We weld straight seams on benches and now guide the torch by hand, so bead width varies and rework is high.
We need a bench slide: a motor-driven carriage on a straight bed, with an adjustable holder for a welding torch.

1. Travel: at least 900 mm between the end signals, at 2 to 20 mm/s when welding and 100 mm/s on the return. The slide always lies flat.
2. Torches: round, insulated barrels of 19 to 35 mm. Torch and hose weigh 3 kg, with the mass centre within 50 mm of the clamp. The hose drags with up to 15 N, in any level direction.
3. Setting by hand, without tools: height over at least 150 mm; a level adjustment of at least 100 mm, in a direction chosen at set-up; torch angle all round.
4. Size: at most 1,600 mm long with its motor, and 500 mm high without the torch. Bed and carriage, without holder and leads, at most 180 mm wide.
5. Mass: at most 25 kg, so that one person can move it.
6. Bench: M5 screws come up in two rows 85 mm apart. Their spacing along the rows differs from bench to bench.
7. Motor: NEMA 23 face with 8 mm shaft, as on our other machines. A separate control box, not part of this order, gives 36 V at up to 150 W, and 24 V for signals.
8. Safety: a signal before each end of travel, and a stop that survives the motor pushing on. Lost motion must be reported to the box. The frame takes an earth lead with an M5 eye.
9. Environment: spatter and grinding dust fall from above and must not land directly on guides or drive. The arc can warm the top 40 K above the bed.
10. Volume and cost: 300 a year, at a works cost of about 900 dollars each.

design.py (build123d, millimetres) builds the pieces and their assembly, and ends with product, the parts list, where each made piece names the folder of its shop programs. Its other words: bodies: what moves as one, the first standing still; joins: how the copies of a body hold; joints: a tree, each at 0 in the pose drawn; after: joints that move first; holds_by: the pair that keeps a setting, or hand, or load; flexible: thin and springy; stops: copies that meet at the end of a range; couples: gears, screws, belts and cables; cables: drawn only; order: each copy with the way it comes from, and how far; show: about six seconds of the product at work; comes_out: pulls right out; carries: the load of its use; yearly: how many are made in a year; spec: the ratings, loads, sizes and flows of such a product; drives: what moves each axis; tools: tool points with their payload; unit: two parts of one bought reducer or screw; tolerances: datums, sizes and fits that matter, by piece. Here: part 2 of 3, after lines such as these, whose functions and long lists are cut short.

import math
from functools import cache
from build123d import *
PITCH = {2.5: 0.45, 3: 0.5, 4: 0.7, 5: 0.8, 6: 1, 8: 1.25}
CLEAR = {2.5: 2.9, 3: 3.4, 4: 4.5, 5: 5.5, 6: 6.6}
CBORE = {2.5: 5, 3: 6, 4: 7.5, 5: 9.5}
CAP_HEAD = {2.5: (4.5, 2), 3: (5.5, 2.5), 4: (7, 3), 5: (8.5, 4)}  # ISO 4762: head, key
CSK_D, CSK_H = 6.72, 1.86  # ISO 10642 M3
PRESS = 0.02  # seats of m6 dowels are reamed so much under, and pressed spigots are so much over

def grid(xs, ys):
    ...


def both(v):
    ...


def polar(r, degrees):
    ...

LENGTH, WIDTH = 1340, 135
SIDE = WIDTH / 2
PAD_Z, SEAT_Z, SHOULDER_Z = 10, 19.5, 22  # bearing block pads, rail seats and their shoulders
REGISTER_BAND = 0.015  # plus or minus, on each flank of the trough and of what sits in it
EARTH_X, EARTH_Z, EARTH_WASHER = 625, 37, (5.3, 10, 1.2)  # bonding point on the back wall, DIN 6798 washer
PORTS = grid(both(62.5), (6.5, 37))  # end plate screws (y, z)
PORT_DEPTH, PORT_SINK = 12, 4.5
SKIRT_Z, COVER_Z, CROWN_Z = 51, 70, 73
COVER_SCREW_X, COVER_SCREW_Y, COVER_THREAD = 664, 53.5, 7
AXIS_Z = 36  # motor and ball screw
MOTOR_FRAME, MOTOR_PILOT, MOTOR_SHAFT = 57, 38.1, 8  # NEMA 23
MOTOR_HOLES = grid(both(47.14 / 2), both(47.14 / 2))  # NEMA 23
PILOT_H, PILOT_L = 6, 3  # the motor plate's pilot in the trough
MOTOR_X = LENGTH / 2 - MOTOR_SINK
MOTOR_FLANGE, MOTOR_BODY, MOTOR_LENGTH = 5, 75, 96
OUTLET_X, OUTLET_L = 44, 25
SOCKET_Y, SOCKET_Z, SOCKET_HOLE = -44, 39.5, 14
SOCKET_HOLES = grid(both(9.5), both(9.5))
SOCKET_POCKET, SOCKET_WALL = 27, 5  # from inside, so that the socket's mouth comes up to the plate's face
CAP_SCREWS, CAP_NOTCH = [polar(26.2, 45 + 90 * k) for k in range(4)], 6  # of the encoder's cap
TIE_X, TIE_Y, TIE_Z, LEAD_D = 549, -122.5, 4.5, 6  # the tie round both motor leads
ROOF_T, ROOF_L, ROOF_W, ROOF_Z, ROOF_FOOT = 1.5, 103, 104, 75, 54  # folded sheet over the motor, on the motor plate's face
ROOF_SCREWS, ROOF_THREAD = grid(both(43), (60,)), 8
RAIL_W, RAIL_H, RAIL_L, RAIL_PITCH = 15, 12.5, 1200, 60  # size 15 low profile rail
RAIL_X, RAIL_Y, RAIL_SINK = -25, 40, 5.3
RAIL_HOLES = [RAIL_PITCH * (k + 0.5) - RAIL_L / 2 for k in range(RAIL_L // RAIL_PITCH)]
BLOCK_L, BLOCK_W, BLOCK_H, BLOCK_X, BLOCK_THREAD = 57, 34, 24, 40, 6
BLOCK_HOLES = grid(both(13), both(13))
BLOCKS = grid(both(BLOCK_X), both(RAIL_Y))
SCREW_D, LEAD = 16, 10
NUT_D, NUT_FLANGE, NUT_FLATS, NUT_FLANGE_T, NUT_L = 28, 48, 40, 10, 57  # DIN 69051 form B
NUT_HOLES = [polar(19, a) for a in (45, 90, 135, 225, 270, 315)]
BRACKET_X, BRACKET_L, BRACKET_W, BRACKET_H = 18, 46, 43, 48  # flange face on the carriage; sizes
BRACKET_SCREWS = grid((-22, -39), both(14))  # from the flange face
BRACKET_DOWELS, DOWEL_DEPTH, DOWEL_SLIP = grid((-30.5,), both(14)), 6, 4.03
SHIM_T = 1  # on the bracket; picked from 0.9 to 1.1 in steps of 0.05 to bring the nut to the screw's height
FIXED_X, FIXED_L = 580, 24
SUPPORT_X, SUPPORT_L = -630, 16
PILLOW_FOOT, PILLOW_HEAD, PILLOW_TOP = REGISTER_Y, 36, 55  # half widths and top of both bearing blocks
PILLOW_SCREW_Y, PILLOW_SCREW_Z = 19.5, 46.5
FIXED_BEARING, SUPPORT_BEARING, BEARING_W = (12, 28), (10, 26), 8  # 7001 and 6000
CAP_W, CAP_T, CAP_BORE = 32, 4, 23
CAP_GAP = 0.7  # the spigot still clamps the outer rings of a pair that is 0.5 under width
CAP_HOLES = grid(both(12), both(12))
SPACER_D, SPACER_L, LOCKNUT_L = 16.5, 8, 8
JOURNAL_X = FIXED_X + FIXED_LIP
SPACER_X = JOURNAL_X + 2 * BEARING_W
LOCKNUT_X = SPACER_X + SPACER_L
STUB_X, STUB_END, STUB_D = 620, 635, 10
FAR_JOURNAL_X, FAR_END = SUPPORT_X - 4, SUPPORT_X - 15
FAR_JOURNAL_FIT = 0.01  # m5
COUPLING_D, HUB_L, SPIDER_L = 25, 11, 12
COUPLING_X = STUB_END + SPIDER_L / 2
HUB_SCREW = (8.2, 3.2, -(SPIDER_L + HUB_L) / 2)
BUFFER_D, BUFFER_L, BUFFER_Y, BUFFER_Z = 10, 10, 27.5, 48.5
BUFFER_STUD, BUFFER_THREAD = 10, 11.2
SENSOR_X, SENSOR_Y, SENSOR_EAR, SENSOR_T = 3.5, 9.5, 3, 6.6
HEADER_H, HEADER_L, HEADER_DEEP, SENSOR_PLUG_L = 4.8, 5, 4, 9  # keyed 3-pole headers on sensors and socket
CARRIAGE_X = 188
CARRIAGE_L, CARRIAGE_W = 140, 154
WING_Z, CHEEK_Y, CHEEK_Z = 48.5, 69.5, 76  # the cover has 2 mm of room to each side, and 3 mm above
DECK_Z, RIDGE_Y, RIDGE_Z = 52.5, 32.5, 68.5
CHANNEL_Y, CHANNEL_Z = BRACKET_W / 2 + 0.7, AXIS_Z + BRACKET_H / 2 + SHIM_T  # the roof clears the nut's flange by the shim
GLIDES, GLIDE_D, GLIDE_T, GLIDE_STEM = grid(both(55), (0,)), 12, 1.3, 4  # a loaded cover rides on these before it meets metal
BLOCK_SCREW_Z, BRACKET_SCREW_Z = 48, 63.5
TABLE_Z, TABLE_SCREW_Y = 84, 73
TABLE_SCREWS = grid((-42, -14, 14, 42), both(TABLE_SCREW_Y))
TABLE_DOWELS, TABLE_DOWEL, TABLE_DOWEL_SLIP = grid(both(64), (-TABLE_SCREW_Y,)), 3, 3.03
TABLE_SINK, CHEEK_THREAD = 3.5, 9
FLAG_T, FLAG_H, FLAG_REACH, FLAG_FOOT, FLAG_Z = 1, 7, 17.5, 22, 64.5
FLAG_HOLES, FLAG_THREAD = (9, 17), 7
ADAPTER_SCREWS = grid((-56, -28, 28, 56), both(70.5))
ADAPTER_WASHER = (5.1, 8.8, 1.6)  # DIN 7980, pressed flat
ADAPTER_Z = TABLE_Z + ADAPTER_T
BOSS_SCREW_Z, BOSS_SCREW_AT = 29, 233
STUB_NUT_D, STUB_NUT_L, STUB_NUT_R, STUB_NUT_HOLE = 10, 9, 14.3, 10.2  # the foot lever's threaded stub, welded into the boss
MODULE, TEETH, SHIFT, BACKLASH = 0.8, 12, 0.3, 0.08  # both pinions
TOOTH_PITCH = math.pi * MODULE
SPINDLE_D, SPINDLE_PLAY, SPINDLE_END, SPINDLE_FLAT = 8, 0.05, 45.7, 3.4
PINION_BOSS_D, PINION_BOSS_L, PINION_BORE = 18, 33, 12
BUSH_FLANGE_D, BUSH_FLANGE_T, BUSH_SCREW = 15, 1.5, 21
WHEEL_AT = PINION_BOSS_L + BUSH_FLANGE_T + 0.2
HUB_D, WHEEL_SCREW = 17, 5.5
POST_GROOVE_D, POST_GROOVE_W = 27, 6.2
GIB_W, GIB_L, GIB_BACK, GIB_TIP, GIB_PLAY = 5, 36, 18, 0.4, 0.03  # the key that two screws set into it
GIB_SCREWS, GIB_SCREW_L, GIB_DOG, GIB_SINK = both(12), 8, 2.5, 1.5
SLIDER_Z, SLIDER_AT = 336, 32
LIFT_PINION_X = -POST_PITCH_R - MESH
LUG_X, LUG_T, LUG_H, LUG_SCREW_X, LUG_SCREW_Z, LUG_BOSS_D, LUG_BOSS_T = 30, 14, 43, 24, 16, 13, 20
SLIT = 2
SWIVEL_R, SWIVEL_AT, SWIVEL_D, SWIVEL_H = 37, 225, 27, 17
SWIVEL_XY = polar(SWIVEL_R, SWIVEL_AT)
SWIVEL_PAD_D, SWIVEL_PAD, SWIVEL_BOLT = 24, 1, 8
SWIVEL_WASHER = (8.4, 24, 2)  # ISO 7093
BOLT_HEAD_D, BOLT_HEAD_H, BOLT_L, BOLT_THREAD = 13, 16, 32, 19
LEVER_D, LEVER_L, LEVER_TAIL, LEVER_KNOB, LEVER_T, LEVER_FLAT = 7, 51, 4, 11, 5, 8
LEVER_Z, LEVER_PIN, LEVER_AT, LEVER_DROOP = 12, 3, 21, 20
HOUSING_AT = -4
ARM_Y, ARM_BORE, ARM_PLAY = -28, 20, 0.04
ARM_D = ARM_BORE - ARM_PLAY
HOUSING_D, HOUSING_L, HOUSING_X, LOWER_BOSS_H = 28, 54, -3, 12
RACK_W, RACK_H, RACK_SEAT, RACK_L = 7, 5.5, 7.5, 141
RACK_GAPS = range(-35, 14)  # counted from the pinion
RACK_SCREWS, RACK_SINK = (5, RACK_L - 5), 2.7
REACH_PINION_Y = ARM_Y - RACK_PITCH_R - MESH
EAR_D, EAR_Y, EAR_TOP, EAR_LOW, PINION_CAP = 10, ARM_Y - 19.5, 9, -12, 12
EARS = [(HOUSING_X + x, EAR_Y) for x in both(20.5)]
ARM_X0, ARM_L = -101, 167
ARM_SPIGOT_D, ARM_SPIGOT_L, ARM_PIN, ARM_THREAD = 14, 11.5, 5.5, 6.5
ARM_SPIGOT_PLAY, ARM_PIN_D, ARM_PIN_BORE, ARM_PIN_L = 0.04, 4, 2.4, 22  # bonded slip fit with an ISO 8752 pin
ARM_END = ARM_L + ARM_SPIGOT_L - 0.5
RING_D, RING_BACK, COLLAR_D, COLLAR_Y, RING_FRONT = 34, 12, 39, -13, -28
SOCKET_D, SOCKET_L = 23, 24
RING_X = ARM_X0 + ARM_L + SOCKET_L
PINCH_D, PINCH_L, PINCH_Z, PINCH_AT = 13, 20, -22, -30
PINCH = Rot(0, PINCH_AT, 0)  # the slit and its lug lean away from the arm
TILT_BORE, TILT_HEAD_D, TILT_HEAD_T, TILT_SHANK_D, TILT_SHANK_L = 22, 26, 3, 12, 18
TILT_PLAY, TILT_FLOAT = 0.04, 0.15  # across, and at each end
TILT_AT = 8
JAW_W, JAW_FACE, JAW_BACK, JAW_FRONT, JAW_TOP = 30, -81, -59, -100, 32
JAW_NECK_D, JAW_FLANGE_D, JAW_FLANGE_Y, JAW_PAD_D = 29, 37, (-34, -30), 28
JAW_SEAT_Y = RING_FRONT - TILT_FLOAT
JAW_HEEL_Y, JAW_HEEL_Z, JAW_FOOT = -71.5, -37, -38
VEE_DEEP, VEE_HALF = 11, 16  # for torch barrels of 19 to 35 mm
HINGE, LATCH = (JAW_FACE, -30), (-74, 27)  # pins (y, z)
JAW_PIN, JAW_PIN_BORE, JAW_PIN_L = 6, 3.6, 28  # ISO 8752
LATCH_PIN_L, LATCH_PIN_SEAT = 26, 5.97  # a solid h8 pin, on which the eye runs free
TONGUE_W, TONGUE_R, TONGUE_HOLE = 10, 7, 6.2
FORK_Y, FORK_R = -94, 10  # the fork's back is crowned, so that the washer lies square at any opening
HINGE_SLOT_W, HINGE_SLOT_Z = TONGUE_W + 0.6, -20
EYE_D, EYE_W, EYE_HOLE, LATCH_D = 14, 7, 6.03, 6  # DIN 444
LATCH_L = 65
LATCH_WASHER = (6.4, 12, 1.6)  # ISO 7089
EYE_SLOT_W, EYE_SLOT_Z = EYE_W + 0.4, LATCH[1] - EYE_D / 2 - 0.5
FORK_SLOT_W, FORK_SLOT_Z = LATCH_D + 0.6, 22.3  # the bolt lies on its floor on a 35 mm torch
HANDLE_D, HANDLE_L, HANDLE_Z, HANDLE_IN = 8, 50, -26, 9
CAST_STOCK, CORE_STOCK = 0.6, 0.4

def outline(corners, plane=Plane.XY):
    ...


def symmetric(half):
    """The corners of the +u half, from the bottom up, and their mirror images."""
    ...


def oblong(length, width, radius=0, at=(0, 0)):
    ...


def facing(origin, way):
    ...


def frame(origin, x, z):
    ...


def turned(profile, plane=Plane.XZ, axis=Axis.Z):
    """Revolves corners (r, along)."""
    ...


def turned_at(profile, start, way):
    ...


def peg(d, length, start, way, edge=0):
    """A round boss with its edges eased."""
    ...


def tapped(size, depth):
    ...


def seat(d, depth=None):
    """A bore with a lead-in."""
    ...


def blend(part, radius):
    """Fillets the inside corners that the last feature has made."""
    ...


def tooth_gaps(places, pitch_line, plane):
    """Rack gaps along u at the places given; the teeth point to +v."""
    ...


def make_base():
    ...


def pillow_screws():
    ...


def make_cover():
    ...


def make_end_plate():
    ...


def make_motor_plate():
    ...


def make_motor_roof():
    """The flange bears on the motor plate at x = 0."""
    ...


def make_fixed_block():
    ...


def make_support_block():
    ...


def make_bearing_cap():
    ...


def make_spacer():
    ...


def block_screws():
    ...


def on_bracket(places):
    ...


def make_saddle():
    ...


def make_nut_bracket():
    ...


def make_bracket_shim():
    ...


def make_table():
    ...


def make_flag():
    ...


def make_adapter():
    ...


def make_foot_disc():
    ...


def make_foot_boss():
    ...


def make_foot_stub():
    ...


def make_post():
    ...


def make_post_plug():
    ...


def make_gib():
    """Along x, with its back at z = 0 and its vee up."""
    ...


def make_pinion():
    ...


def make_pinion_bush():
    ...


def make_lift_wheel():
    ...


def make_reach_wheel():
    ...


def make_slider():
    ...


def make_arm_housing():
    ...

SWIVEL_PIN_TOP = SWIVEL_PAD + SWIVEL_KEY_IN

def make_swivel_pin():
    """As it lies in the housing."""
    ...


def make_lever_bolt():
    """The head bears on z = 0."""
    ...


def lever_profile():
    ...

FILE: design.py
def make_lever():
    """Along z, with its pin along y at z = 0."""
    with BuildPart() as lever:
        turned([(0, -LEVER_TAIL), *lever_profile(), (0, LEVER_L)])
        with Locations(*[(0, y, LEVER_FLAT) for y in both(LEVER_T / 2 + 2)]):
            Box(LEVER_KNOB, 4, 2 * LEVER_FLAT, align=(Align.CENTER, Align.CENTER, Align.MAX), mode=Mode.SUBTRACT)
        with Locations(Plane.XZ):
            Hole((LEVER_PIN + 0.1) / 2)
    return lever.part


def make_arm():
    """Along x from its free end; the rack lies toward -y."""
    r, spigot, end = ARM_D / 2, (ARM_SPIGOT_D - ARM_SPIGOT_PLAY) / 2, ARM_END
    with BuildPart() as arm:
        turned([(0, 0), (0, r - 0.8), (0.8, r), (ARM_L, r), (ARM_L, spigot), (end - 0.8, spigot), (end, spigot - 0.5), (end, 0)], Plane.XY, Axis.X)
        extrude(outline(rack_seat(), Plane.XZ.offset(RACK_SEAT)), 5, dir=(0, -1, 0), mode=Mode.SUBTRACT)
        with Locations(Plane.XZ.offset(RACK_SEAT)), Locations(*[(x, 0) for x in RACK_SCREWS]):
            tapped(2.5, ARM_THREAD)
        with Locations((ARM_L + ARM_PIN, 0)):
            Hole(ARM_PIN_D / 2)
    return arm.part


def rack_seat():
    w = RACK_W / 2 + 0.03
    return [(-10, -w), (RACK_L + 0.2, -w, 3.2), (RACK_L + 0.2, w, 3.2), (-10, w)]


def rack_outline():
    return [(0, -RACK_W / 2, 0.5), (RACK_L, -RACK_W / 2, 3.2), (RACK_L, RACK_W / 2, 3.2), (0, RACK_W / 2, 0.5)]


def rack_gaps():
    return [HOUSING_X - ARM_X0 + k * TOOTH_PITCH for k in RACK_GAPS]


def make_rack():
    """Along x, teeth up."""
    with BuildPart() as rack:
        extrude(outline(rack_outline()), RACK_H, dir=(0, 0, 1))
        extrude(tooth_gaps(rack_gaps(), RACK_H - MODULE, Plane.XZ), RACK_W, both=True, mode=Mode.SUBTRACT)
        with Locations(*[(x, 0, RACK_H) for x in RACK_SCREWS]):
            CounterBoreHole(CLEAR[2.5] / 2, CBORE[2.5] / 2, RACK_SINK)
    return rack.part


def ring_casting(stock=CAST_STOCK):
    """The tilt axis runs along y; the arm comes from -x."""
    r, collar = RING_D / 2, COLLAR_D / 2
    with BuildPart() as ring:
        turned([(0, RING_FRONT - stock), (collar, RING_FRONT - stock), (collar, COLLAR_Y, 1.2), (r, COLLAR_Y, 0.8), (r, RING_BACK, 3), (0, RING_BACK)], Plane.XY, Axis.Y)
        with BuildSketch(Plane(PINCH * Plane.YZ.location)):
            with Locations((0, PINCH_Z / 2)):
                SlotCenterToCenter(-PINCH_Z, PINCH_D, rotation=90)
        extrude(amount=PINCH_L / 2, both=True)
        blend(ring, 1)
        peg(SOCKET_D, SOCKET_L + stock, (0, 0, 0), (-1, 0, 0))
        with Locations(Plane.XZ):
            Hole(TILT_BORE / 2 - CORE_STOCK)
    return ring.part


TILT_SINK_D, TILT_SINK_Y = TILT_HEAD_D + 0.5, RING_BACK - TILT_HEAD_T - 0.2


def make_tilt_ring():
    casting = ring_casting(0)
    with BuildPart() as ring:
        add(casting)
        with Locations(facing((0, RING_BACK, 0), (0, 1, 0))):
            CounterBoreHole(TILT_BORE / 2, TILT_SINK_D / 2, RING_BACK - TILT_SINK_Y)
        with Locations(facing((-SOCKET_L, 0, 0), (-1, 0, 0))):
            seat(ARM_SPIGOT_D, ARM_SPIGOT_L)
        with Locations((ARM_PIN - SOCKET_L, 0)):
            Hole(ARM_PIN_D / 2)
        with Locations(PINCH):
            with Locations(facing((-PINCH_L / 2, 0, PINCH_Z), (-1, 0, 0))):
                CounterBoreHole(6 / 2, CLEAR[6] / 2, PINCH_L / 2, PINCH_L)
            Box(SLIT, 100, 50, align=(Align.CENTER, Align.CENTER, Align.MAX), mode=Mode.SUBTRACT)
    return ring.part


def tilt_pin_profile():
    shank, r, head = (TILT_SHANK_D + PRESS) / 2, (TILT_BORE - TILT_PLAY) / 2, TILT_HEAD_D / 2
    end, neck = JAW_SEAT_Y - TILT_SHANK_L, TILT_SINK_Y + TILT_FLOAT
    return [(shank - 0.5, end), (shank, end + 1), (shank, JAW_SEAT_Y), (r - 0.5, JAW_SEAT_Y), (r, JAW_SEAT_Y + 0.5), (r, neck), (head, neck), (head, neck + TILT_HEAD_T)]


def make_tilt_pin():
    profile = tilt_pin_profile()
    with BuildPart() as pin:
        turned([(0, profile[0][1]), *profile, (0, profile[-1][1])])
    return pin.part


def fixed_jaw_casting(stock=CAST_STOCK):
    """The torch lies along x; the tilt axis runs along y."""
    side = [(JAW_BACK, JAW_HEEL_Z, 2), (JAW_BACK, 16, 4), (-64, 21, 4), (-66, JAW_TOP + 1, 3), (JAW_FACE, JAW_TOP + 1, 2), (JAW_FACE, VEE_HALF),
            (JAW_FACE + VEE_DEEP, 0, 2), (JAW_FACE + 1.5, 2 - VEE_HALF, 1), (JAW_HEEL_Y, -21, 3), (JAW_HEEL_Y, JAW_HEEL_Z, 1)]
    neck, flange, pad = JAW_NECK_D / 2, JAW_FLANGE_D / 2, JAW_PAD_D / 2
    with BuildPart() as jaw:
        extrude(outline(side, Plane.YZ), JAW_W / 2, both=True)
        turned([(0, JAW_BACK - 2), (neck, JAW_BACK - 2), (neck, JAW_FLANGE_Y[0], 2), (flange, JAW_FLANGE_Y[0], 1), (flange, JAW_FLANGE_Y[1], 0.8),
                (pad, JAW_FLANGE_Y[1], 0.8), (pad, JAW_SEAT_Y + stock), (0, JAW_SEAT_Y + stock)], Plane.XY, Axis.Y)
        with BuildSketch(Plane.YZ):
            with Locations((HINGE[0] + 6, HINGE[1])):
                SlotCenterToCenter(12, 2 * TONGUE_R - 0.4)
        extrude(amount=TONGUE_W / 2, both=True)
    return jaw.part


def make_fixed_jaw():
    casting = fixed_jaw_casting(0)
    with BuildPart() as jaw:
        add(casting)
        with Locations(facing((0, JAW_SEAT_Y, 0), (0, 1, 0))):
            seat(TILT_SHANK_D, TILT_SHANK_L + 1)
            Hole((TILT_SHANK_D - 0.3) / 2, TILT_SHANK_L + 2)
        with Locations(facing((0, JAW_BACK, HANDLE_Z), (0, 1, 0))):
            Hole((HANDLE_D - PRESS) / 2, HANDLE_IN)
            Hole(HANDLE_D / 2 - 0.1, HANDLE_IN + 0.6)
        with Locations((0, JAW_FACE, EYE_SLOT_Z)):
            Box(EYE_SLOT_W, 2 * (JAW_BACK - JAW_FACE) + 2, 20, align=(Align.CENTER, Align.CENTER, Align.MIN), mode=Mode.SUBTRACT)
        with Locations(Plane.YZ):
            with Locations(LATCH):
                Hole(LATCH_PIN_SEAT / 2)
            with Locations(HINGE):
                Hole(TONGUE_HOLE / 2)
    return jaw.part


def moving_jaw_casting():
    lean = math.radians(25)
    crown = LATCH[1] + FORK_R * math.tan(lean / 2)
    side = [(JAW_FACE, JAW_TOP + 1, 1), (FORK_Y + (JAW_TOP + 1 - crown) * math.tan(lean), JAW_TOP + 1, 1.5), (FORK_Y, crown, FORK_R), (FORK_Y, 13, 2), (JAW_FRONT, 10, 1.5),
            (JAW_FRONT, -13, 2), (-95, -20, 5), (-91, JAW_FOOT, 3), (-74, JAW_FOOT, 6), (-74, -24, 4), (JAW_FACE, -VEE_HALF - 2, 2), (JAW_FACE - VEE_DEEP, 0, 2), (JAW_FACE, VEE_HALF)]
    with BuildPart() as jaw:
        extrude(outline(side, Plane.YZ), JAW_W / 2, both=True)
    return jaw.part


def make_moving_jaw():
    casting = moving_jaw_casting()
    with BuildPart() as jaw:
        add(casting)
        with Locations((0, JAW_FACE, FORK_SLOT_Z)):
            Box(FORK_SLOT_W, 50, 20, align=(Align.CENTER, Align.CENTER, Align.MIN), mode=Mode.SUBTRACT)
        with Locations((0, JAW_FACE, HINGE_SLOT_Z)):
            Box(HINGE_SLOT_W, 50, 30, align=(Align.CENTER, Align.CENTER, Align.MAX), mode=Mode.SUBTRACT)
        with Locations(Plane.YZ), Locations(HINGE):
            Hole(JAW_PIN / 2)
    return jaw.part


# ---------------------------------------------------------------- bought parts
def shank(d, length):
    return [(0, -length), (0.38 * d, -length), (d / 2, 0.12 * d - length)]


def hex_socket(key, top, depth):
    with BuildSketch(Plane.XY.offset(top)) as socket:
        RegularPolygon(key / 2, 6, major_radius=False)
    extrude(socket.sketch, depth, dir=(0, 0, -1), mode=Mode.SUBTRACT)


@cache
def cap_screw(d, length):
    head, key = CAP_HEAD[d]
    with BuildPart() as screw:
        turned([*shank(d, length), (d / 2, 0), (head / 2, 0), (head / 2, 0.9 * d), (0.45 * head, d), (0, d)])
        hex_socket(key, d, 0.55 * d)
    return screw.part


@cache
def set_screw(d, length):
    with BuildPart() as screw:
        turned([*shank(d, length), (d / 2, 0), (0, 0)])
        hex_socket(d / 2, 0, 0.45 * d)
    return screw.part


@cache
def pan_screw(length):  # ISO 7045 M4
    with BuildPart() as screw:
        turned([*shank(4, length), (2, 0), (4, 0), (4, 1.4), (3.3, 2.5), (2.45, 3.1), (0, 3.1)])
        with Locations((0, 0, 3.1)), PolarLocations(0, 2, angular_range=180):
            Box(4.2, 0.9, 3.6, mode=Mode.SUBTRACT)
    return screw.part


def make_cover_screw():
    with BuildPart() as screw:
        turned([*shank(3, 8), (1.5, -CSK_H), (CSK_D / 2, 0), (0, 0)])
        hex_socket(2, 0, 1.3)
    return screw.part


FOOT_SCREW_L, FOOT_PAD = 16, 1.3


def make_foot_lever():
    """The hub stands on z = 0, and the handle leans away along x."""
    with BuildPart() as lever:
        turned([*shank(6, FOOT_SCREW_L), (3, 0), (7, 0), (9, 10), (9, 26, 2), (0, 26)])
        peg(4, FOOT_PAD, (0, 0, -FOOT_SCREW_L), (0, 0, -1))
        peg(11, 65, (0, 0, 15), (0.96, 0, 0.28), 4)
    return lever.part


def make_gib_screw():  # ISO 4028 M4
    with BuildPart() as screw:
        turned([(0, -GIB_SCREW_L), (GIB_DOG / 2, -GIB_SCREW_L), (GIB_DOG / 2, 2 - GIB_SCREW_L), (2, 2.5 - GIB_SCREW_L), (2, 0), (0, 0)])
        hex_socket(2, 0, 1.8)
    return screw.part


def make_glide():
    stem = GLIDE_STEM / 2 + 0.04
    with BuildPart() as glide:
        turned([(0, -5), (stem - 0.5, -5), (stem, -4), (stem, 0), (GLIDE_D / 2, 0), (GLIDE_D / 2, GLIDE_T, 1), (0, GLIDE_T)])
    return glide.part


@cache
def dowel(d, length):
    with BuildPart() as pin:
        Cylinder(d / 2, length, align=(Align.CENTER, Align.CENTER, Align.MIN))
        chamfer(pin.edges().filter_by(GeomType.CIRCLE), d / 10)
    return pin.part


@cache
def washer(bore, d, height):
    with BuildPart() as ring:
        Cylinder(d / 2, height, align=(Align.CENTER, Align.CENTER, Align.MIN))
        Hole(bore / 2)
    return ring.part


def wings():
    """The head of an M6 wing nut or wing screw."""
    with BuildPart() as head:
        Cone(6, 5, 7.8, align=(Align.CENTER, Align.CENTER, Align.MIN))
        for side in both(1):
            extrude(outline([(side * 4, 1), (side * 7, 2), (side * 16, 10, 4), (side * 14, 16.5, 3.5), (side * 7, 14, 4), (side * 4, 7)], Plane.XZ), 1.2, both=True)
    return head.part


def make_wing_nut():
    head = wings()
    with BuildPart() as nut:
        add(head)
        Hole(6 / 2)
    return nut.part


WING_SCREW_L, LONG_WING_SCREW_L = 20, 25


def wing_screw(length):
    head = wings()
    with BuildPart() as screw:
        add(head)
        turned([*shank(6, length), (3, 0), (0, 0)])
    return screw.part


def make_swing_bolt():
    """The eye's axis is x; the shank points to -y."""
    with BuildPart() as bolt:
        peg(EYE_D, EYE_W, (-EYE_W / 2, 0, 0), (1, 0, 0), 0.4)
        peg(LATCH_D, LATCH_L, (0, 0, 0), (0, -1, 0), 0.7)
        with Locations(Plane.YZ):
            Hole(EYE_HOLE / 2)
    return bolt.part


def spring_pin(d, bore, length):  # as driven, its slit closed
    with BuildPart() as pin:
        peg(d, length, (0, 0, 0), (0, 0, 1), d / 10)
        Hole(bore / 2)
    return pin.part


def rail_section(play=0):
    w = RAIL_W / 2 + play
    return symmetric([(w, 0), (w, 4.5), (w - 1.8, 6), (w - 1.8, 7.5), (w, 9.2), (w, RAIL_H - 1.2 + play), (w - 1.2, RAIL_H + play)])


def make_rail():
    with BuildPart() as rail:
        extrude(outline(rail_section(), Plane.YZ), RAIL_L / 2, both=True)
        with Locations(*[(x, 0, RAIL_H) for x in RAIL_HOLES]):
            CounterBoreHole(CLEAR[4] / 2, CBORE[4] / 2, RAIL_SINK)
    return rail.part


def make_guide_block():
    with BuildPart() as block:
        extrude(outline(oblong(BLOCK_W, BLOCK_H - 4.5, 0.6, (0, BLOCK_H / 2 + 2.25)), Plane.YZ), 20, both=True)
        extrude(outline(oblong(BLOCK_W - 1, BLOCK_H - 5.5, 2, (0, BLOCK_H / 2 + 2)), Plane.YZ), BLOCK_L / 2, both=True)
        peg(5, 4, (BLOCK_L / 2, 0, 18), (1, 0, 0), 1)  # grease nipple
        extrude(outline(rail_section(0.03), Plane.YZ), BLOCK_L, both=True, mode=Mode.SUBTRACT)
        with Locations(*[(x, y, BLOCK_H) for x, y in BLOCK_HOLES]):
            Hole(4 / 2, BLOCK_THREAD)
    return block.part


CIRCLIP_X = FAR_JOURNAL_X - BEARING_W


def make_ball_screw():
    far, near, r, stub = (SUPPORT_BEARING[0] + FAR_JOURNAL_FIT) / 2, FIXED_BEARING[0] / 2, SCREW_D / 2, STUB_D / 2
    steps = [(FAR_END, 0), (FAR_END, far - 0.5), (FAR_END + 0.5, far), (CIRCLIP_X - 1.1, far), (CIRCLIP_X - 1.1, 4.8), (CIRCLIP_X, 4.8), (CIRCLIP_X, far),
             (FAR_JOURNAL_X, far), (FAR_JOURNAL_X, r - 1), (FAR_JOURNAL_X + 1, r), (JOURNAL_X, r), (JOURNAL_X, near), (STUB_X - 0.5, near), (STUB_X, near - 0.5),
             (STUB_X, stub), (STUB_END - 0.5, stub), (STUB_END, stub - 0.5), (STUB_END, 0)]
    with BuildPart() as screw:
        turned(steps, Plane.XY, Axis.X)
    return screw.part


def make_ball_nut():
    with BuildPart() as nut:
        with BuildSketch(Plane.YZ):
            Circle(NUT_FLANGE / 2)
            Rectangle(NUT_FLATS, NUT_FLANGE, mode=Mode.INTERSECT)
        extrude(amount=NUT_FLANGE_T)
        peg(NUT_D - 0.02, NUT_L - NUT_FLANGE_T + 1, (1, 0, 0), (-1, 0, 0), 0.5)
        peg(5, 7, (NUT_FLANGE_T - 1, 15, 0), (1, 0, 0), 1)  # grease nipple
        with Locations(Plane.YZ):
            Hole(SCREW_D / 2 + 0.05)
            with Locations(*NUT_HOLES):
                Hole(CLEAR[5] / 2)
    return nut.part


def make_locknut():
    with BuildPart() as nut:
        with BuildSketch():
            RegularPolygon(8.5, 6, major_radius=False)
        extrude(amount=LOCKNUT_L)
        Hole(FIXED_BEARING[0] / 2)
    return nut.part


def make_circlip():  # DIN 471
    with BuildPart() as clip:
        with BuildSketch():
            Circle(6.6)
            Circle(4.8, mode=Mode.SUBTRACT)
            with Locations((6, 0)):
                Rectangle(5, 2, mode=Mode.SUBTRACT)
        extrude(amount=1)
    return clip.part


def sector(r0, r1, middle):
    with BuildSketch() as face:
        Circle(r1)
        Polygon((0, 0), polar(2 * r1, middle - 22.5), polar(2 * r1, middle + 22.5), align=None, mode=Mode.INTERSECT)
        Circle(r0, mode=Mode.SUBTRACT)
    return face.sketch


def coupling_hub(bore):
    """The spider's middle lies at z = 0, the slit clamp below it."""
    x, y, z = HUB_SCREW
    with BuildPart() as hub:
        peg(COUPLING_D, HUB_L, (0, 0, -SPIDER_L / 2), (0, 0, -1))
        for middle in (90, 270):
            extrude(Plane.XY.offset(-SPIDER_L / 2) * sector(6, COUPLING_D / 2, middle), SPIDER_L - 1, dir=(0, 0, 1))
        Hole(bore / 2)
        Box(COUPLING_D, 1.2, 50, align=(Align.MIN, Align.CENTER, Align.CENTER), mode=Mode.SUBTRACT)
        with Locations(facing((x, y + 10, z), (0, 1, 0))):
            CounterBoreHole(CLEAR[3] / 2, 5.8 / 2, 10, 10 + y)
            Hole(3 / 2)
    return hub.part


def make_spider():
    with BuildPart() as spider:
        Cylinder(5.8, SPIDER_L - 2)
        for middle in (45, 135, 225, 315):
            extrude(sector(5, COUPLING_D / 2 - 0.3, middle), SPIDER_L / 2, both=True)
    return spider.part


def make_buffer():
    with BuildPart() as buffer:
        turned([*shank(4, BUFFER_STUD), (2, 0), (BUFFER_D / 2, 0), (BUFFER_D / 2, BUFFER_L, 1.5), (0, BUFFER_L)])
    return buffer.part


def plug_section(tight=0):
    """A 3-pole plug, keyed by one cut corner."""
    u, v = 3.6 + tight, 1.6 + tight
    return [(u, -v), (u, v - 1), (u - 1, v), (-u, v), (-u, -v)]


def make_sensor_plug():
    """The lead leaves at +z."""
    with BuildPart() as plug:
        extrude(outline(plug_section(PRESS)), SENSOR_PLUG_L, dir=(0, 0, 1))
    return plug.part


SENSOR_HEADER = frame((SENSOR_T / 2 + HEADER_L - HEADER_DEEP, 0, HEADER_H / 2), (0, 1, 0), (1, 0, 0))


def make_sensor():
    with BuildPart() as sensor:
        body = symmetric([(SENSOR_Y + 3.2, 0), (SENSOR_Y + 3.2, SENSOR_EAR), (6.4, SENSOR_EAR), (6.4, 14, 0.5), (2.5, 14, 0.5), (2.5, 5)])
        extrude(outline(body, Plane.YZ), SENSOR_T / 2, both=True)
        Box(SENSOR_T / 2 + HEADER_L, 9, HEADER_H, align=(Align.MIN, Align.CENTER, Align.MIN))
        extrude(outline(plug_section(), Plane(SENSOR_HEADER)), HEADER_DEEP, dir=(1, 0, 0), mode=Mode.SUBTRACT)
        with Locations(*[(0, y) for y in both(SENSOR_Y)]):
            Hole(3.2 / 2)
    return sensor.part


SOCKET_FLANGE_T, SOCKET_NOSE, SOCKET_BACK = 2, SOCKET_WALL - 0.5, 10
SOCKET_HEADERS = [frame((0, v, HEADER_DEEP - SOCKET_BACK), (1, 0, 0), (0, 0, -1)) for v in (3, -3)]


def make_socket():
    """The flange bears on z = 0. An M8 plug screws into the keyed mouth at +z, and its ring stays outside."""
    with BuildPart() as socket:
        extrude(outline(oblong(25, 25, 3)), SOCKET_FLANGE_T, dir=(0, 0, -1))
        extrude(outline(oblong(10, 12, 1)), SOCKET_BACK, dir=(0, 0, -1))
        peg(10, SOCKET_NOSE + 1, (0, 0, -1), (0, 0, 1), 0.4)
        with Locations((0, 0, SOCKET_NOSE)):
            Hole(8 / 2, 6)
        peg(5.4, 6, (0, 0, SOCKET_NOSE - 7), (0, 0, 1))
        with Locations((0, 0, SOCKET_NOSE - 1)), Locations(*grid(both(1.7), (-0.5,)), *grid(both(1.1), (1.4,))):
            Hole(0.5, 4)
        for header in SOCKET_HEADERS:
            extrude(outline(plug_section(), Plane(header)), HEADER_DEEP, dir=(0, 0, -1), mode=Mode.SUBTRACT)
        with Locations(*SOCKET_HOLES):
            Hole(3.2 / 2)
    return socket.part


def motor_section(flute, corner):
    with BuildSketch() as section:
        Rectangle(MOTOR_FRAME, MOTOR_FRAME)
        chamfer(section.vertices(), corner)
        with Locations(*MOTOR_HOLES):
            Circle(flute, mode=Mode.SUBTRACT)
    return section.sketch


ROTOR_D, ROTOR_Z = 30, (12, 64)


def make_motor():
    """The flange face lies at z = 0, the body above it."""
    with BuildPart() as motor:
        extrude(motor_section(2.25, 2.5), MOTOR_FLANGE, dir=(0, 0, 1))
        extrude(motor_section(4.6, 11.5), MOTOR_BODY, dir=(0, 0, 1))
        peg(MOTOR_PILOT - 0.04, 1.6, (0, 0, 0), (0, 0, -1))
        Hole(MOTOR_SHAFT / 2 + 0.03)
        with Locations((0, 0, ROTOR_Z[1] + 0.05)):
            Hole(ROTOR_D / 2 + 0.3, ROTOR_Z[1] - ROTOR_Z[0] + 0.1)
        seat_z = MOTOR_LENGTH - CAP_NOTCH
        for x, y in CAP_SCREWS:  # the screws of the encoder's cap
            turned_at([(0, MOTOR_BODY - seat_z), (1.25, MOTOR_BODY - seat_z), (1.25, 0), (2.5, 0), (2.5, 2.2, 1.2), (0, 2.2)], (x, y, seat_z), (0, 0, 1))
        with Locations(*[(x, y, seat_z + 2.2) for x, y in CAP_SCREWS]), PolarLocations(0, 2, angular_range=180):
            Box(2.6, 0.6, 2.4, mode=Mode.SUBTRACT)
    return motor.part


def make_rotor():
    r = MOTOR_SHAFT / 2
    with BuildPart() as rotor:
        turned([(0, -20), (r - 0.5, -20), (r, -19.5), (r, ROTOR_Z[0]), (ROTOR_D / 2, ROTOR_Z[0]), (ROTOR_D / 2, ROTOR_Z[1]), (r, ROTOR_Z[1]), (r, MOTOR_BODY - 1), (0, MOTOR_BODY - 1)])
    return rotor.part


def make_encoder_cap():
    height = MOTOR_LENGTH - MOTOR_BODY
    with BuildPart() as cap:
        extrude(motor_section(4.6, 12.5), height, dir=(0, 0, 1))
        chamfer(cap.edges().group_by(Axis.Z)[-1].filter_by(GeomType.LINE).filter_by(lambda e: e.length > 20), 1.5)
        with Locations(*[(x, y, height) for x, y in CAP_SCREWS]):
            CounterBoreHole(CLEAR[2.5] / 2, 3.4, CAP_NOTCH)
        with Locations((0, 0, height)):
            Hole(22, 0.4)
    return cap.part


def make_cable_tie():
    """Round two leads that lie side by side along x."""
    with BuildPart() as tie:
        with BuildSketch(Plane.YZ):
            SlotCenterToCenter(LEAD_D, LEAD_D + 2.2)
            with Locations((LEAD_D / 2, LEAD_D / 2 + 2.5)):
                RectangleRounded(4.5, 4, 0.6)
            SlotCenterToCenter(LEAD_D, LEAD_D + 0.2, mode=Mode.SUBTRACT)
        extrude(amount=1.5, both=True)
    return tie.part


def make_outlet():
    """The power lead's elbow on the motor's side; the lead leaves toward -x."""
    with BuildPart() as outlet:
        extrude(outline(oblong(OUTLET_L, 26, 4)), 3, dir=(0, 0, 1))
        extrude(outline(oblong(OUTLET_L - 5, 14, 2, (-1, 0))), 10, dir=(0, 0, 1))
        fillet(outlet.edges().group_by(Axis.Z)[-1], 1.5)
    return outlet.part


PLUG_L, BOOT_L = 22, 26

def plug(width):
    """A latching cable plug that lies on z = 0, its mouth toward -x."""
    with BuildPart() as housing:
        extrude(outline(oblong(width, width, 0.8, (0, width / 2)), Plane.YZ), PLUG_L, dir=(-1, 0, 0))
        extrude(outline([(-4, width), (-4, width + 3), (-18, width + 1.2), (-18, width)], Plane.XZ), 1.8, both=True)
        count = round(width / 4.5)
        with BuildSketch(Plane.YZ.offset(-PLUG_L)):
            with Locations((0, width / 2)), GridLocations(4.14, 4.14, count, count):
                Rectangle(3, 3)
        extrude(amount=9, mode=Mode.SUBTRACT)
    return housing.part


def plug_boot(width):
    with BuildPart() as boot:
        turned([(0, 0), (0, width / 2 - 0.5), (12, width / 2 - 0.8, 8), (19, 3.6, 8), (BOOT_L, 3.6), (BOOT_L, 0)], Plane.XY, Axis.X)
    return boot.part


# ---------------------------------------------------------------- where things stand
BODY = Rot(0, 0, -90)


def on_axis(x, way=1, turn=0):
    """On the screw's axis, with z along it."""
    return BODY * frame((x, 0, AXIS_Z), (0, 1, 0), (way, 0, 0)) * Rot(0, 0, turn)


CARRIAGE = BODY * Pos(CARRIAGE_X, 0, 0)
BRACKET = CARRIAGE * Pos(BRACKET_X, 0, AXIS_Z)
PILLOWS = (BODY * Pos(FIXED_X, 0, 0), BODY * Pos(SUPPORT_X, 0, 0) * Rot(0, 0, 180))
FLAGS = [CARRIAGE * Rot(0, 0, a) * Pos(CARRIAGE_L / 2, 0, FLAG_Z) for a in (0, 180)]
SOCKET = BODY * frame((LENGTH / 2 - SOCKET_WALL, SOCKET_Y, SOCKET_Z), (0, 1, 0), (1, 0, 0))
SENSORS = [end * Pos(SENSOR_X, 0, PILLOW_TOP) for end in PILLOWS]
SENSOR_PLUGS = [*[place * SENSOR_HEADER for place in SENSORS], *[SOCKET * header for header in SOCKET_HEADERS]]
EARTH = BODY * facing((EARTH_X, SIDE, EARTH_Z), (0, 1, 0))
HUBS = (on_axis(COUPLING_X), on_axis(COUPLING_X, -1, 90))
FOOT = CARRIAGE * Pos(0, 0, ADAPTER_Z)
BOSS = FOOT * Rot(0, 0, BOSS_SCREW_AT)
SLIDER = CARRIAGE * Pos(0, 0, SLIDER_Z) * Rot(0, 0, SLIDER_AT)
SWIVEL = SLIDER * Pos(*SWIVEL_XY) * Rot(0, 0, -SLIDER_AT)
HOUSING = SWIVEL * Pos(0, 0, -2 * SWIVEL_PAD) * Rot(0, 0, HOUSING_AT)
SWIVEL_PIN = SLIDER * Pos(*SWIVEL_XY, -2 * SWIVEL_PAD)
BOLT = SWIVEL * Pos(0, 0, SWIVEL_H + SWIVEL_WASHER[2]) * Rot(0, 0, LEVER_AT)
PINIONS = (SLIDER * frame((LIFT_PINION_X, 0, 0), (1, 0, 0), (0, 1, 0)), HOUSING * frame((HOUSING_X, REACH_PINION_Y, 0), (0, 1, 0), (0, 0, -1)))
BUSH_SCREWS = (PINIONS[0] * Rot(0, 0, 90), PINIONS[1] * Rot(0, 0, 180))
ARM = HOUSING * Pos(ARM_X0, ARM_Y, 0)
RACK = ARM * frame((0, -RACK_SEAT, 0), (1, 0, 0), (0, -1, 0))
RING = HOUSING * Pos(RING_X, ARM_Y, 0)
CLAMP = RING * Rot(0, TILT_AT, 0)
PLUG_W = (10, 14)
PLUGS = (BODY * Pos(499, -112, 0) * Rot(0, 0, -7), BODY * Pos(502, -126, 0) * Rot(0, 0, -1))
OUTLET = BODY * frame((MOTOR_X + OUTLET_X + OUTLET_L / 2, -MOTOR_FRAME / 2, AXIS_Z), (1, 0, 0), (0, -1, 0))

if __name__ == "__main__":
    rail, block, buffer, sensor, flag = make_rail(), make_guide_block(), make_buffer(), make_sensor(), make_flag()
    pinion, bush, cover_screw, sensor_plug = make_pinion(), make_pinion_bush(), make_cover_screw(), make_sensor_plug()
    glide, gib_screw = make_glide(), make_gib_screw()
    assembly = Compound(children=[
        BODY * make_base(),  # Base-1
        EARTH * washer(*EARTH_WASHER),  # Earth washer-1
        EARTH * Pos(0, 0, EARTH_WASHER[2]) * cap_screw(5, 10),  # Earth screw-1
        BODY * make_cover(),  # Cover-1
        *[BODY * Pos(x, y, COVER_Z) * cover_screw for x, y in grid(both(COVER_SCREW_X), both(COVER_SCREW_Y))],  # Cover screw
        BODY * Pos(LENGTH / 2, 0, 0) * make_motor_plate(),  # Motor plate-1
        BODY * Pos(-LENGTH / 2, 0, 0) * Rot(0, 0, 180) * make_end_plate(),  # End plate-1
        *[BODY * facing((LENGTH / 2 - PORT_SINK, y, z), (1, 0, 0)) * cap_screw(4, 20) for y, z in PORTS],  # Motor plate screw
        *[BODY * facing((PORT_SINK - LENGTH / 2, y, z), (-1, 0, 0)) * cap_screw(4, 16) for y, z in PORTS],  # End plate screw
        *[BODY * Pos(RAIL_X, y, SEAT_Z) * rail for y in both(RAIL_Y)],  # Rail
        *[BODY * Pos(RAIL_X + x, y, SEAT_Z + RAIL_H - RAIL_SINK) * cap_screw(4, 16) for x, y in grid(RAIL_HOLES, both(RAIL_Y))],  # Rail screw
        PILLOWS[0] * make_fixed_block(),  # Fixed block-1
        PILLOWS[1] * make_support_block(),  # Support block-1
        *[BODY * Pos(x, y, PILLOW_SCREW_Z) * cap_screw(5, 45) for x, y in pillow_screws()],  # Bearing block screw
        *[on_axis(JOURNAL_X + k * BEARING_W) * washer(17.2, FIXED_BEARING[1], BEARING_W) for k in (0, 1)],  # Thrust bearing outer ring
        *[on_axis(JOURNAL_X + k * BEARING_W) * washer(FIXED_BEARING[0], 17.1, BEARING_W) for k in (0, 1)],  # Thrust bearing inner ring
        on_axis(CIRCLIP_X) * washer(15.2, SUPPORT_BEARING[1], BEARING_W),  # Support bearing outer ring-1
        on_axis(CIRCLIP_X) * washer(SUPPORT_BEARING[0], 15.1, BEARING_W),  # Support bearing inner ring-1
        on_axis(CIRCLIP_X, -1) * make_circlip(),  # Circlip-1
        on_axis(FIXED_X + FIXED_L + CAP_GAP) * make_bearing_cap(),  # Bearing cap-1
        *[on_axis(FIXED_X + FIXED_L + CAP_GAP + CAP_T) * Pos(*at) * cap_screw(3, 10) for at in CAP_HOLES],  # Bearing cap screw
        BODY * Pos(0, 0, AXIS_Z) * make_ball_screw(),  # Ball screw-1
        on_axis(SPACER_X) * make_spacer(),  # Spacer-1
        on_axis(LOCKNUT_X) * make_locknut(),  # Locknut-1
        HUBS[0] * coupling_hub(STUB_D),  # Screw hub-1
        HUBS[1] * coupling_hub(MOTOR_SHAFT),  # Motor hub-1
        HUBS[0] * make_spider(),  # Spider-1
        *[hub * facing(HUB_SCREW, (0, 1, 0)) * cap_screw(3, 10) for hub in HUBS],  # Hub screw
        on_axis(MOTOR_X) * make_motor(),  # Motor-1
        on_axis(MOTOR_X) * make_rotor(),  # Motor rotor-1
        on_axis(MOTOR_X + MOTOR_BODY) * make_encoder_cap(),  # Encoder cap-1
        OUTLET * make_outlet(),  # Motor outlet-1
        *[on_axis(MOTOR_X + MOTOR_FLANGE) * Pos(*at) * cap_screw(4, 12) for at in MOTOR_HOLES],  # Motor screw
        BODY * Pos(LENGTH / 2, 0, 0) * make_motor_roof(),  # Motor roof-1
        *[BODY * facing((LENGTH / 2 + ROOF_T, y, z), (1, 0, 0)) * cap_screw(3, 8) for y, z in ROOF_SCREWS],  # Roof screw
        PLUGS[0] * plug(PLUG_W[0]),  # Power plug-1
        PLUGS[0] * Pos(0, 0, PLUG_W[0] / 2) * plug_boot(PLUG_W[0]),  # Power plug boot-1
        PLUGS[1] * plug(PLUG_W[1]),  # Encoder plug-1
        PLUGS[1] * Pos(0, 0, PLUG_W[1] / 2) * plug_boot(PLUG_W[1]),  # Encoder plug boot-1
        BODY * Pos(TIE_X, TIE_Y, TIE_Z) * make_cable_tie(),  # Cable tie-1
        *[end * facing((0, y, BUFFER_Z), (-1, 0, 0)) * buffer for end in PILLOWS for y in both(BUFFER_Y)],  # Buffer
        *[place * sensor for place in SENSORS],  # Limit sensor
        *[end * Pos(SENSOR_X, y, PILLOW_TOP + SENSOR_EAR) * cap_screw(3, 8) for end in PILLOWS for y in both(SENSOR_Y)],  # Sensor screw
        SOCKET * make_socket(),  # Sensor socket-1
        *[SOCKET * facing((u, v, -SOCKET_FLANGE_T), (0, 0, -1)) * cap_screw(3, 6) for u, v in SOCKET_HOLES],  # Socket screw
        *[place * sensor_plug for place in SENSOR_PLUGS],  # Sensor plug
        *[CARRIAGE * Pos(x, y, SEAT_Z) * Rot(0, 0, 180 * (x < 0)) * block for x, y in BLOCKS],  # Guide block
        CARRIAGE * make_saddle(),  # Saddle-1
        *[CARRIAGE * Pos(x, y, RIDGE_Z) * glide for x, y in GLIDES],  # Cover glide
        *[CARRIAGE * Pos(x, y, BLOCK_SCREW_Z) * cap_screw(4, 10) for x, y in block_screws()],  # Guide block screw
        BRACKET * make_ball_nut(),  # Ball nut-1
        BRACKET * make_nut_bracket(),  # Nut bracket-1
        BRACKET * Pos(0, 0, BRACKET_H / 2) * make_bracket_shim(),  # Bracket shim-1
        *[BRACKET * facing((NUT_FLANGE_T, y, z), (1, 0, 0)) * cap_screw(5, 20) for y, z in NUT_HOLES],  # Ball nut screw
        *[CARRIAGE * Pos(x, y, BRACKET_SCREW_Z) * cap_screw(5, 12) for x, y in on_bracket(BRACKET_SCREWS)],  # Bracket screw
        *[CARRIAGE * Pos(x, y, CHANNEL_Z - SHIM_T - DOWEL_DEPTH) * dowel(4, 12) for x, y in on_bracket(BRACKET_DOWELS)],  # Bracket dowel
        *[place * flag for place in FLAGS],  # Flag
        *[place * facing((FLAG_T, y, 0), (1, 0, 0)) * cap_screw(3, 6) for place in FLAGS for y in FLAG_HOLES],  # Flag screw
        CARRIAGE * Pos(0, 0, CHEEK_Z) * make_table(),  # Table-1
        *[CARRIAGE * Pos(x, y, CHEEK_Z - DOWEL_DEPTH) * dowel(TABLE_DOWEL, 10) for x, y in TABLE_DOWELS],  # Table dowel
        *[CARRIAGE * Pos(x, y, TABLE_Z - TABLE_SINK) * cap_screw(3, 12) for x, y in TABLE_SCREWS],  # Table screw
        CARRIAGE * Pos(0, 0, TABLE_Z) * make_adapter(),  # Adapter-1
        *[FOOT * Pos(x, y) * washer(*ADAPTER_WASHER) for x, y in ADAPTER_SCREWS],  # Adapter washer
        *[FOOT * Pos(x, y, ADAPTER_WASHER[2]) * cap_screw(5, 14) for x, y in ADAPTER_SCREWS],  # Adapter screw
        FOOT * make_foot_disc(),  # Foot disc-1
        BOSS * make_foot_boss(),  # Foot boss-1
        BOSS * facing((STUB_NUT_R, 0, BOSS_SCREW_Z), (1, 0, 0)) * make_foot_stub(),  # Foot stub-1
        BOSS * frame((POST_GROOVE_D / 2 + FOOT_PAD + FOOT_SCREW_L, 0, BOSS_SCREW_Z), (0, -1, 0), (1, 0, 0)) * make_foot_lever(),  # Foot lever-1
        FOOT * Rot(0, 0, SLIDER_AT) * make_post(),  # Post-1
        FOOT * make_post_plug(),  # Post plug-1
        SLIDER * make_slider(),  # Slider-1
        SLIDER * frame((0, GIB_BACK, 0), (0, 0, 1), (0, -1, 0)) * make_gib(),  # Gib-1
        *[SLIDER * facing((0, GIB_BACK - GIB_SINK + GIB_SCREW_L, z), (0, 1, 0)) * gib_screw for z in GIB_SCREWS],  # Gib screw
        *[SLIDER * facing((LUG_SCREW_X, LUG_T / 2, z), (0, 1, 0)) * pan_screw(14) for z in both(LUG_SCREW_Z)],  # Slider drag screw
        SLIDER * frame((LUG_SCREW_X, LUG_BOSS_T / 2, 0), (0.6, 0, -0.8), (0, 1, 0)) * wing_screw(WING_SCREW_L),  # Wing screw-1
        *[place * pinion for place in PINIONS],  # Pinion
        *[place * bush for place in PINIONS],  # Pinion bush
        *[place * facing((PINION_BORE / 2 - 0.02 + 3, 0, BUSH_SCREW), (1, 0, 0)) * set_screw(3, 3) for place in BUSH_SCREWS],  # Bush screw
        PINIONS[0] * Pos(0, 0, WHEEL_AT) * make_lift_wheel(),  # Lift wheel-1
        PINIONS[1] * Pos(0, 0, WHEEL_AT) * make_reach_wheel(),  # Reach wheel-1
        *[place * facing((SPINDLE_FLAT + 5, 0, WHEEL_AT + WHEEL_SCREW), (1, 0, 0)) * set_screw(4, 5) for place in PINIONS],  # Wheel screw
        HOUSING * make_arm_housing(),  # Arm housing-1
        *[HOUSING * Pos(x, y, EAR_TOP) * pan_screw(20) for x, y in EARS],  # Arm drag screw
        SWIVEL_PIN * make_swivel_pin(),  # Swivel pin-1
        SWIVEL * Pos(0, 0, SWIVEL_H) * washer(*SWIVEL_WASHER),  # Swivel washer-1
        BOLT * make_lever_bolt(),  # Lever bolt-1
        BOLT * Pos(0, 0, LEVER_Z) * Rot(0, 90 + LEVER_DROOP, 0) * make_lever(),  # Lever-1
        BOLT * facing((0, -6, LEVER_Z), (0, 1, 0)) * dowel(LEVER_PIN, 12),  # Lever pin-1
        ARM * make_arm(),  # Arm-1
        RACK * make_rack(),  # Rack-1
        *[RACK * Pos(x, 0, RACK_H - RACK_SINK) * cap_screw(2.5, 8) for x in RACK_SCREWS],  # Rack screw
        RING * make_tilt_ring(),  # Tilt ring-1
        RING * Pos(ARM_PIN - SOCKET_L, 0, -ARM_PIN_L / 2) * spring_pin(ARM_PIN_D, ARM_PIN_BORE, ARM_PIN_L),  # Arm pin-1
        RING * PINCH * frame((-PINCH_L / 2, 0, PINCH_Z), (0, 0.3, 1), (-1, 0, 0)) * wing_screw(LONG_WING_SCREW_L),  # Long wing screw-1
        CLAMP * frame((0, 0, 0), (1, 0, 0), (0, 1, 0)) * make_tilt_pin(),  # Tilt pin-1
        CLAMP * make_fixed_jaw(),  # Fixed jaw-1
        CLAMP * facing((0, JAW_BACK - HANDLE_IN, HANDLE_Z), (0, 1, 0)) * dowel(HANDLE_D, HANDLE_L),  # Tilt handle-1
        CLAMP * make_moving_jaw(),  # Moving jaw-1
        CLAMP * facing((-JAW_PIN_L / 2, *HINGE), (1, 0, 0)) * spring_pin(JAW_PIN, JAW_PIN_BORE, JAW_PIN_L),  # Jaw pin-1
        CLAMP * facing((-LATCH_PIN_L / 2, *LATCH), (1, 0, 0)) * dowel(LATCH_D, LATCH_PIN_L),  # Latch pin-1
        CLAMP * Pos(0, *LATCH) * make_swing_bolt(),  # Swing bolt-1
        CLAMP * facing((0, FORK_Y, LATCH[1]), (0, -1, 0)) * washer(*LATCH_WASHER),  # Latch washer-1
        CLAMP * frame((0, FORK_Y - LATCH_WASHER[2], LATCH[1]), (1, 0, 0), (0, -1, 0)) * make_wing_nut(),  # Wing nut-1
    ])


# ---------------------------------------------------------------- product
def point(place, x=0, y=0, z=0):
    return list((place * Pos(x, y, z)).position)


def way(place, x=0, y=0, z=0):
    return list((place * Pos(x, y, z)).position - place.position)


def copies(name, count):
    return [f"{name}-{k + 1}" for k in range(count)]


def made(name, material, finish, **more):
    return {name: {"folder": name.lower().replace(" ", "_"), "material": material, "finish": finish, **more}}


def thread(d, start, end, male=False, pitch=None):
    return {"male": male, "d": d, "pitch": pitch or PITCH[d], "from": list(start), "to": list(end)}


def flanks(x, y):
    """Both sides of the trough, or of what it registers."""
    return {"features": [{"at": [x, side, PAD_Z + PILOT_H / 2], "place": REGISTER_BAND} for side in both(y)]}


def put(names, side=None, travel=40, **more):
    step = {"put": [names] if isinstance(names, str) else names, **more}
    return {**step, "from": list(side), "travel": travel} if side else step


def lead(d, *stations):
    """A cable through (point, direction) on the body."""
    return {"d": d, "finish": "black rubber", "through": [["frame", point(BODY, *at), way(BODY, *to)] for at, to in stations]}


def on_body(place, x=0, y=0, z=0):
    return point(BODY.inverse() * place, x, y, z)


UP, DOWN, NEAR, FAR = (0, 0, 1), (0, 0, -1), way(BODY, x=1), way(BODY, x=-1)
BLACK = "#35363d paint"
MOTOR = "closed-loop stepper motor NEMA 23, 2 N m, 36 V 3.5 A, with 2500-line encoder"
BALL_SCREW = "ball screw 1610 C7 x 1280 with flanged nut, ends machined"
GUIDE = "linear guide, size 15 low profile: rail 1200 with ball blocks"
COUPLING = "jaw coupling 25 x 34 with clamp hubs, bores 8 and 10, 5 N m"
THRUST = "angular contact ball bearing 7001 12x28x8, sealed, one of a matched DB pair with light preload"
HUB_THREAD = [thread(3, (HUB_SCREW[0], -0.6, HUB_SCREW[2]), (HUB_SCREW[0], -9, HUB_SCREW[2]))]
FEED = math.pi * MODULE * TEETH / 360  # mm a degree of either handwheel
LIFT, REACH = (-149.5, 18.8), (-31.4, 86.7)  # the pinions run up against the ends of the teeth
SWING_OUT, JAW_OPEN, LATCH_SWING, LEVER_OVER = (-55.5, 73.5), 102.4, (-185, 4.8), -2 * (90 + LEVER_DROOP)
BOLT_OUT = 27 * 360

# Electrics. The controller stands in a box of its own; its stop button cuts the drive's 36 V and opens the torch relay.
# Mains and its fuse stay in the box; the slide sees extra-low voltage only, and the torch's insulated barrel keeps weld current out of it.
# Earth: a 6 mm2 lead from the box's protective earth goes under the earth screw, whose toothed washer bites through the base's anodising.
# 36 V, 3.5 A a phase: the box's stepper drive -> power plug, 4 poles -> lead 4 x 0.75 mm2 -> both windings and back.
# 5 V, 50 mA: the drive -> encoder plug, 8 poles -> lead of 4 pairs -> encoder (supply, A, B, Z); the ninth pole carries the shield.
# 24 V, 2 x 35 mA: the box -> M8 sensor socket (+, 0 V, two inputs) -> leads 3 x 0.14 mm2, plugged at both ends -> limit sensors, on while clear; the motor end's is home.
product = {
    "name": "Linear welding slide with torch holder",
    "yearly": 300,
    # Packed loose with each slide, and not modelled: eight M5 drop-in nuts for the size 6 bench slots
    "pieces": {
        **made("Base", "aluminium 6063-T6", "aluminium"),
        **made("Cover", "aluminium 6063-T6", "aluminium"),
        **made("Motor plate", "aluminium 6061-T6", "red anodised"),
        **made("End plate", "aluminium 6061-T6", "red anodised"),
        **made("Motor roof", "steel DC01", "zinc steel"),
        **made("Fixed block", "aluminium 6061-T6", "aluminium"),
        **made("Support block", "aluminium 6061-T6", "aluminium"),
        **made("Bearing cap", "aluminium 6061-T6", "aluminium"),
        **made("Spacer", "steel C45", "blackened steel"),
        **made("Saddle", "aluminium 6063-T6", "aluminium"),
        **made("Nut bracket", "aluminium 6061-T6", "aluminium"),
        **made("Bracket shim", "stainless steel 304", "stainless steel"),
        **made("Table", "aluminium 6061-T6", "aluminium"),
        **made("Flag", "steel DC01", "zinc steel"),
        **made("Adapter", "mild steel S235", BLACK),
        **made("Foot disc", "mild steel S235", BLACK),
        **made("Foot boss", "mild steel S235", BLACK),
        **made("Foot stub", "mild steel S235", BLACK),
        **made("Post", "steel C45", "chrome"),
        **made("Post plug", "free-cutting steel 11SMnPb30", "blackened steel"),
        **made("Slider", "aluminium A356", "aluminium"),
        **made("Gib", "brass C360", "brass"),
        **made("Pinion", "alloy steel 42CrMo4", "blackened steel"),
        **made("Pinion bush", "brass C360", "brass"),
        **made("Lift wheel", "aluminium A356", "aluminium"),
        **made("Reach wheel", "aluminium A356", "aluminium"),
        **made("Arm housing", "aluminium A356", "aluminium"),
        **made("Swivel pin", "stainless steel 303", "stainless steel", threads=[thread(SWIVEL_BOLT, (0, 0, SWIVEL_PIN_TOP), (0, 0, -LOWER_BOSS_H))]),
        **made("Lever bolt", "steel C45", "zinc steel", threads=[thread(SWIVEL_BOLT, (0, 0, -BOLT_L), (0, 0, BOLT_THREAD - BOLT_L), True)]),
        **made("Lever", "steel C45", "chrome"),
        **made("Arm", "steel C45", "chrome"),
        **made("Rack", "brass C360", "#c9823c brass"),
        **made("Tilt ring", "aluminium A356", "aluminium"),
        **made("Tilt pin", "stainless steel 303", "stainless steel"),
        **made("Fixed jaw", "aluminium A356", "aluminium"),
        **made("Moving jaw", "aluminium A356", "aluminium"),
        "Motor": {"bought": MOTOR, "finish": "aluminium", "grams": 850},
        "Motor rotor": {"bought": MOTOR, "finish": "steel", "grams": 350},
        "Encoder cap": {"bought": MOTOR, "finish": "black plastic", "grams": 90},
        "Motor outlet": {"bought": MOTOR, "finish": "black plastic", "grams": 10},
        "Encoder plug": {"bought": "9-pole latching plug with boot", "finish": "white plastic", "grams": 6},
        "Encoder plug boot": {"bought": "9-pole latching plug with boot", "finish": "black plastic", "grams": 2},
        "Power plug": {"bought": "4-pole latching plug 9 A with boot", "finish": "white plastic", "grams": 4},
        "Power plug boot": {"bought": "4-pole latching plug 9 A with boot", "finish": "black plastic", "grams": 2},
        "Cable tie": {"bought": "cable tie 3 x 100", "finish": "black plastic", "material": "PA6", "grams": 0.3},
        "Rail": {"bought": GUIDE, "finish": "steel", "material": "hardened steel", "grams": 1500},
        "Guide block": {"bought": GUIDE, "finish": "steel", "material": "hardened steel", "grams": 150,
                        "threads": [thread(4, (x, y, BLOCK_H), (x, y, BLOCK_H - BLOCK_THREAD)) for x, y in BLOCK_HOLES]},
        "Ball screw": {"bought": BALL_SCREW, "finish": "steel", "material": "hardened steel", "grams": 1800,
                       "threads": [thread(12, (LOCKNUT_X - 2, 0, 0), (STUB_X, 0, 0), True, 1)]},
        "Ball nut": {"bought": BALL_SCREW, "finish": "steel", "material": "hardened steel", "grams": 240},
        "Thrust bearing outer ring": {"bought": THRUST, "finish": "steel", "grams": 15},
        "Thrust bearing inner ring": {"bought": THRUST, "finish": "steel", "grams": 7},
        "Support bearing outer ring": {"bought": "BEARING 6000"},
        "Support bearing inner ring": {"bought": "BEARING 6000"},
        "Circlip": {"bought": "circlip DIN 471 10x1", "finish": "blackened steel", "material": "spring steel", "flexible": True, "grams": 0.4},
        "Locknut": {"bought": "self-locking bearing nut M12x1", "finish": "blackened steel", "grams": 9, "threads": [thread(12, (0, 0, 0), (0, 0, LOCKNUT_L), pitch=1)]},
        "Screw hub": {"bought": COUPLING, "finish": "aluminium", "grams": 15, "threads": HUB_THREAD},
        "Motor hub": {"bought": COUPLING, "finish": "aluminium", "grams": 16, "threads": HUB_THREAD},
        "Spider": {"bought": COUPLING, "finish": "red plastic", "material": "TPU", "grams": 4},
        "Buffer": {"bought": f"polyurethane rubber buffer {BUFFER_D}x{BUFFER_L}, 90 Shore A, with M4x{BUFFER_STUD} stud", "finish": "black rubber", "grams": 3,
                   "threads": [thread(4, (0, 0, 0), (0, 0, -BUFFER_STUD), True)]},
        "Limit sensor": {"bought": "slotted photo sensor 24 V 35 mA, 5 mm slot, with 3-pole header", "finish": "black plastic", "grams": 5},
        "Sensor socket": {"bought": "flanged 4-pole M8 panel socket 30 V 4 A, rear mounting, with two 3-pole headers", "finish": "black plastic", "grams": 10},
        "Sensor plug": {"bought": "keyed 3-pole plug, 2 mm pitch, 2 A", "finish": "white plastic", "grams": 0.3},
        "Earth washer": {"bought": "toothed washer DIN 6798 A 5.3", "finish": "zinc steel", "grams": 0.3},
        "Earth screw": {"bought": "ISO4762 M5x10", "finish": "zinc steel"},
        "Cover glide": {"bought": f"push-in glide {GLIDE_D} with ribbed stem {GLIDE_STEM}", "finish": "white plastic", "material": "PA6", "grams": 0.3},
        "Adapter washer": {"bought": "spring washer DIN 7980 M5", "finish": "blackened steel", "grams": 0.4},
        "Gib screw": {"bought": f"dog point set screw ISO 4028 M4x{GIB_SCREW_L}", "finish": "blackened steel", "grams": 0.5, "threads": [thread(4, (0, 0, 0), (0, 0, 2 - GIB_SCREW_L), True)]},
        **{name: {"bought": f"wing screw DIN 316 M6x{length}", "finish": "zinc steel", "grams": 11, "threads": [thread(6, (0, 0, 0), (0, 0, -length), True)]}
           for name, length in (("Wing screw", WING_SCREW_L), ("Long wing screw", LONG_WING_SCREW_L))},
        "Swing bolt": {"bought": f"eye bolt DIN 444 LB M6x{LATCH_L}", "finish": "zinc steel", "grams": 17, "threads": [thread(6, (0, -12, 0), (0, -LATCH_L, 0), True)]},
        "Jaw pin": {"bought": f"spring pin ISO 8752 {JAW_PIN}x{JAW_PIN_L}", "finish": "blackened steel", "material": "spring steel", "grams": 4},
        "Arm pin": {"bought": f"spring pin ISO 8752 {ARM_PIN_D}x{ARM_PIN_L}", "finish": "blackened steel", "material": "spring steel", "grams": 1.4},
        "Latch pin": {"bought": f"parallel pin ISO 2338 {LATCH_D} h8 x {LATCH_PIN_L}", "finish": "blackened steel", "grams": 6},
        "Latch washer": {"bought": "ISO7089 M6", "finish": "zinc steel"},
        "Wing nut": {"bought": "DIN315 M6", "finish": "zinc steel"},
        "Swivel washer": {"bought": "wide washer ISO 7093 8.4x24x2", "finish": "zinc steel", "grams": 6},
        "Cover screw": {"bought": "ISO10642 M3x8", "finish": "stainless steel"},
        "Foot lever": {"bought": f"adjustable clamping lever 63, die-cast zinc, with M6x{FOOT_SCREW_L} screw and brass pad", "finish": BLACK, "grams": 65, "threads": [thread(6, (0, 0, 0), (0, 0, -FOOT_SCREW_L), True)]},
        "Slider drag screw": {"bought": "ISO7045 M4x14", "finish": "zinc steel"},
        "Arm drag screw": {"bought": "ISO7045 M4x20", "finish": "zinc steel"},
        "Bush screw": {"bought": "ISO4026 M3x3", "finish": "blackened steel"},
        "Wheel screw": {"bought": "ISO4026 M4x5", "finish": "blackened steel"},
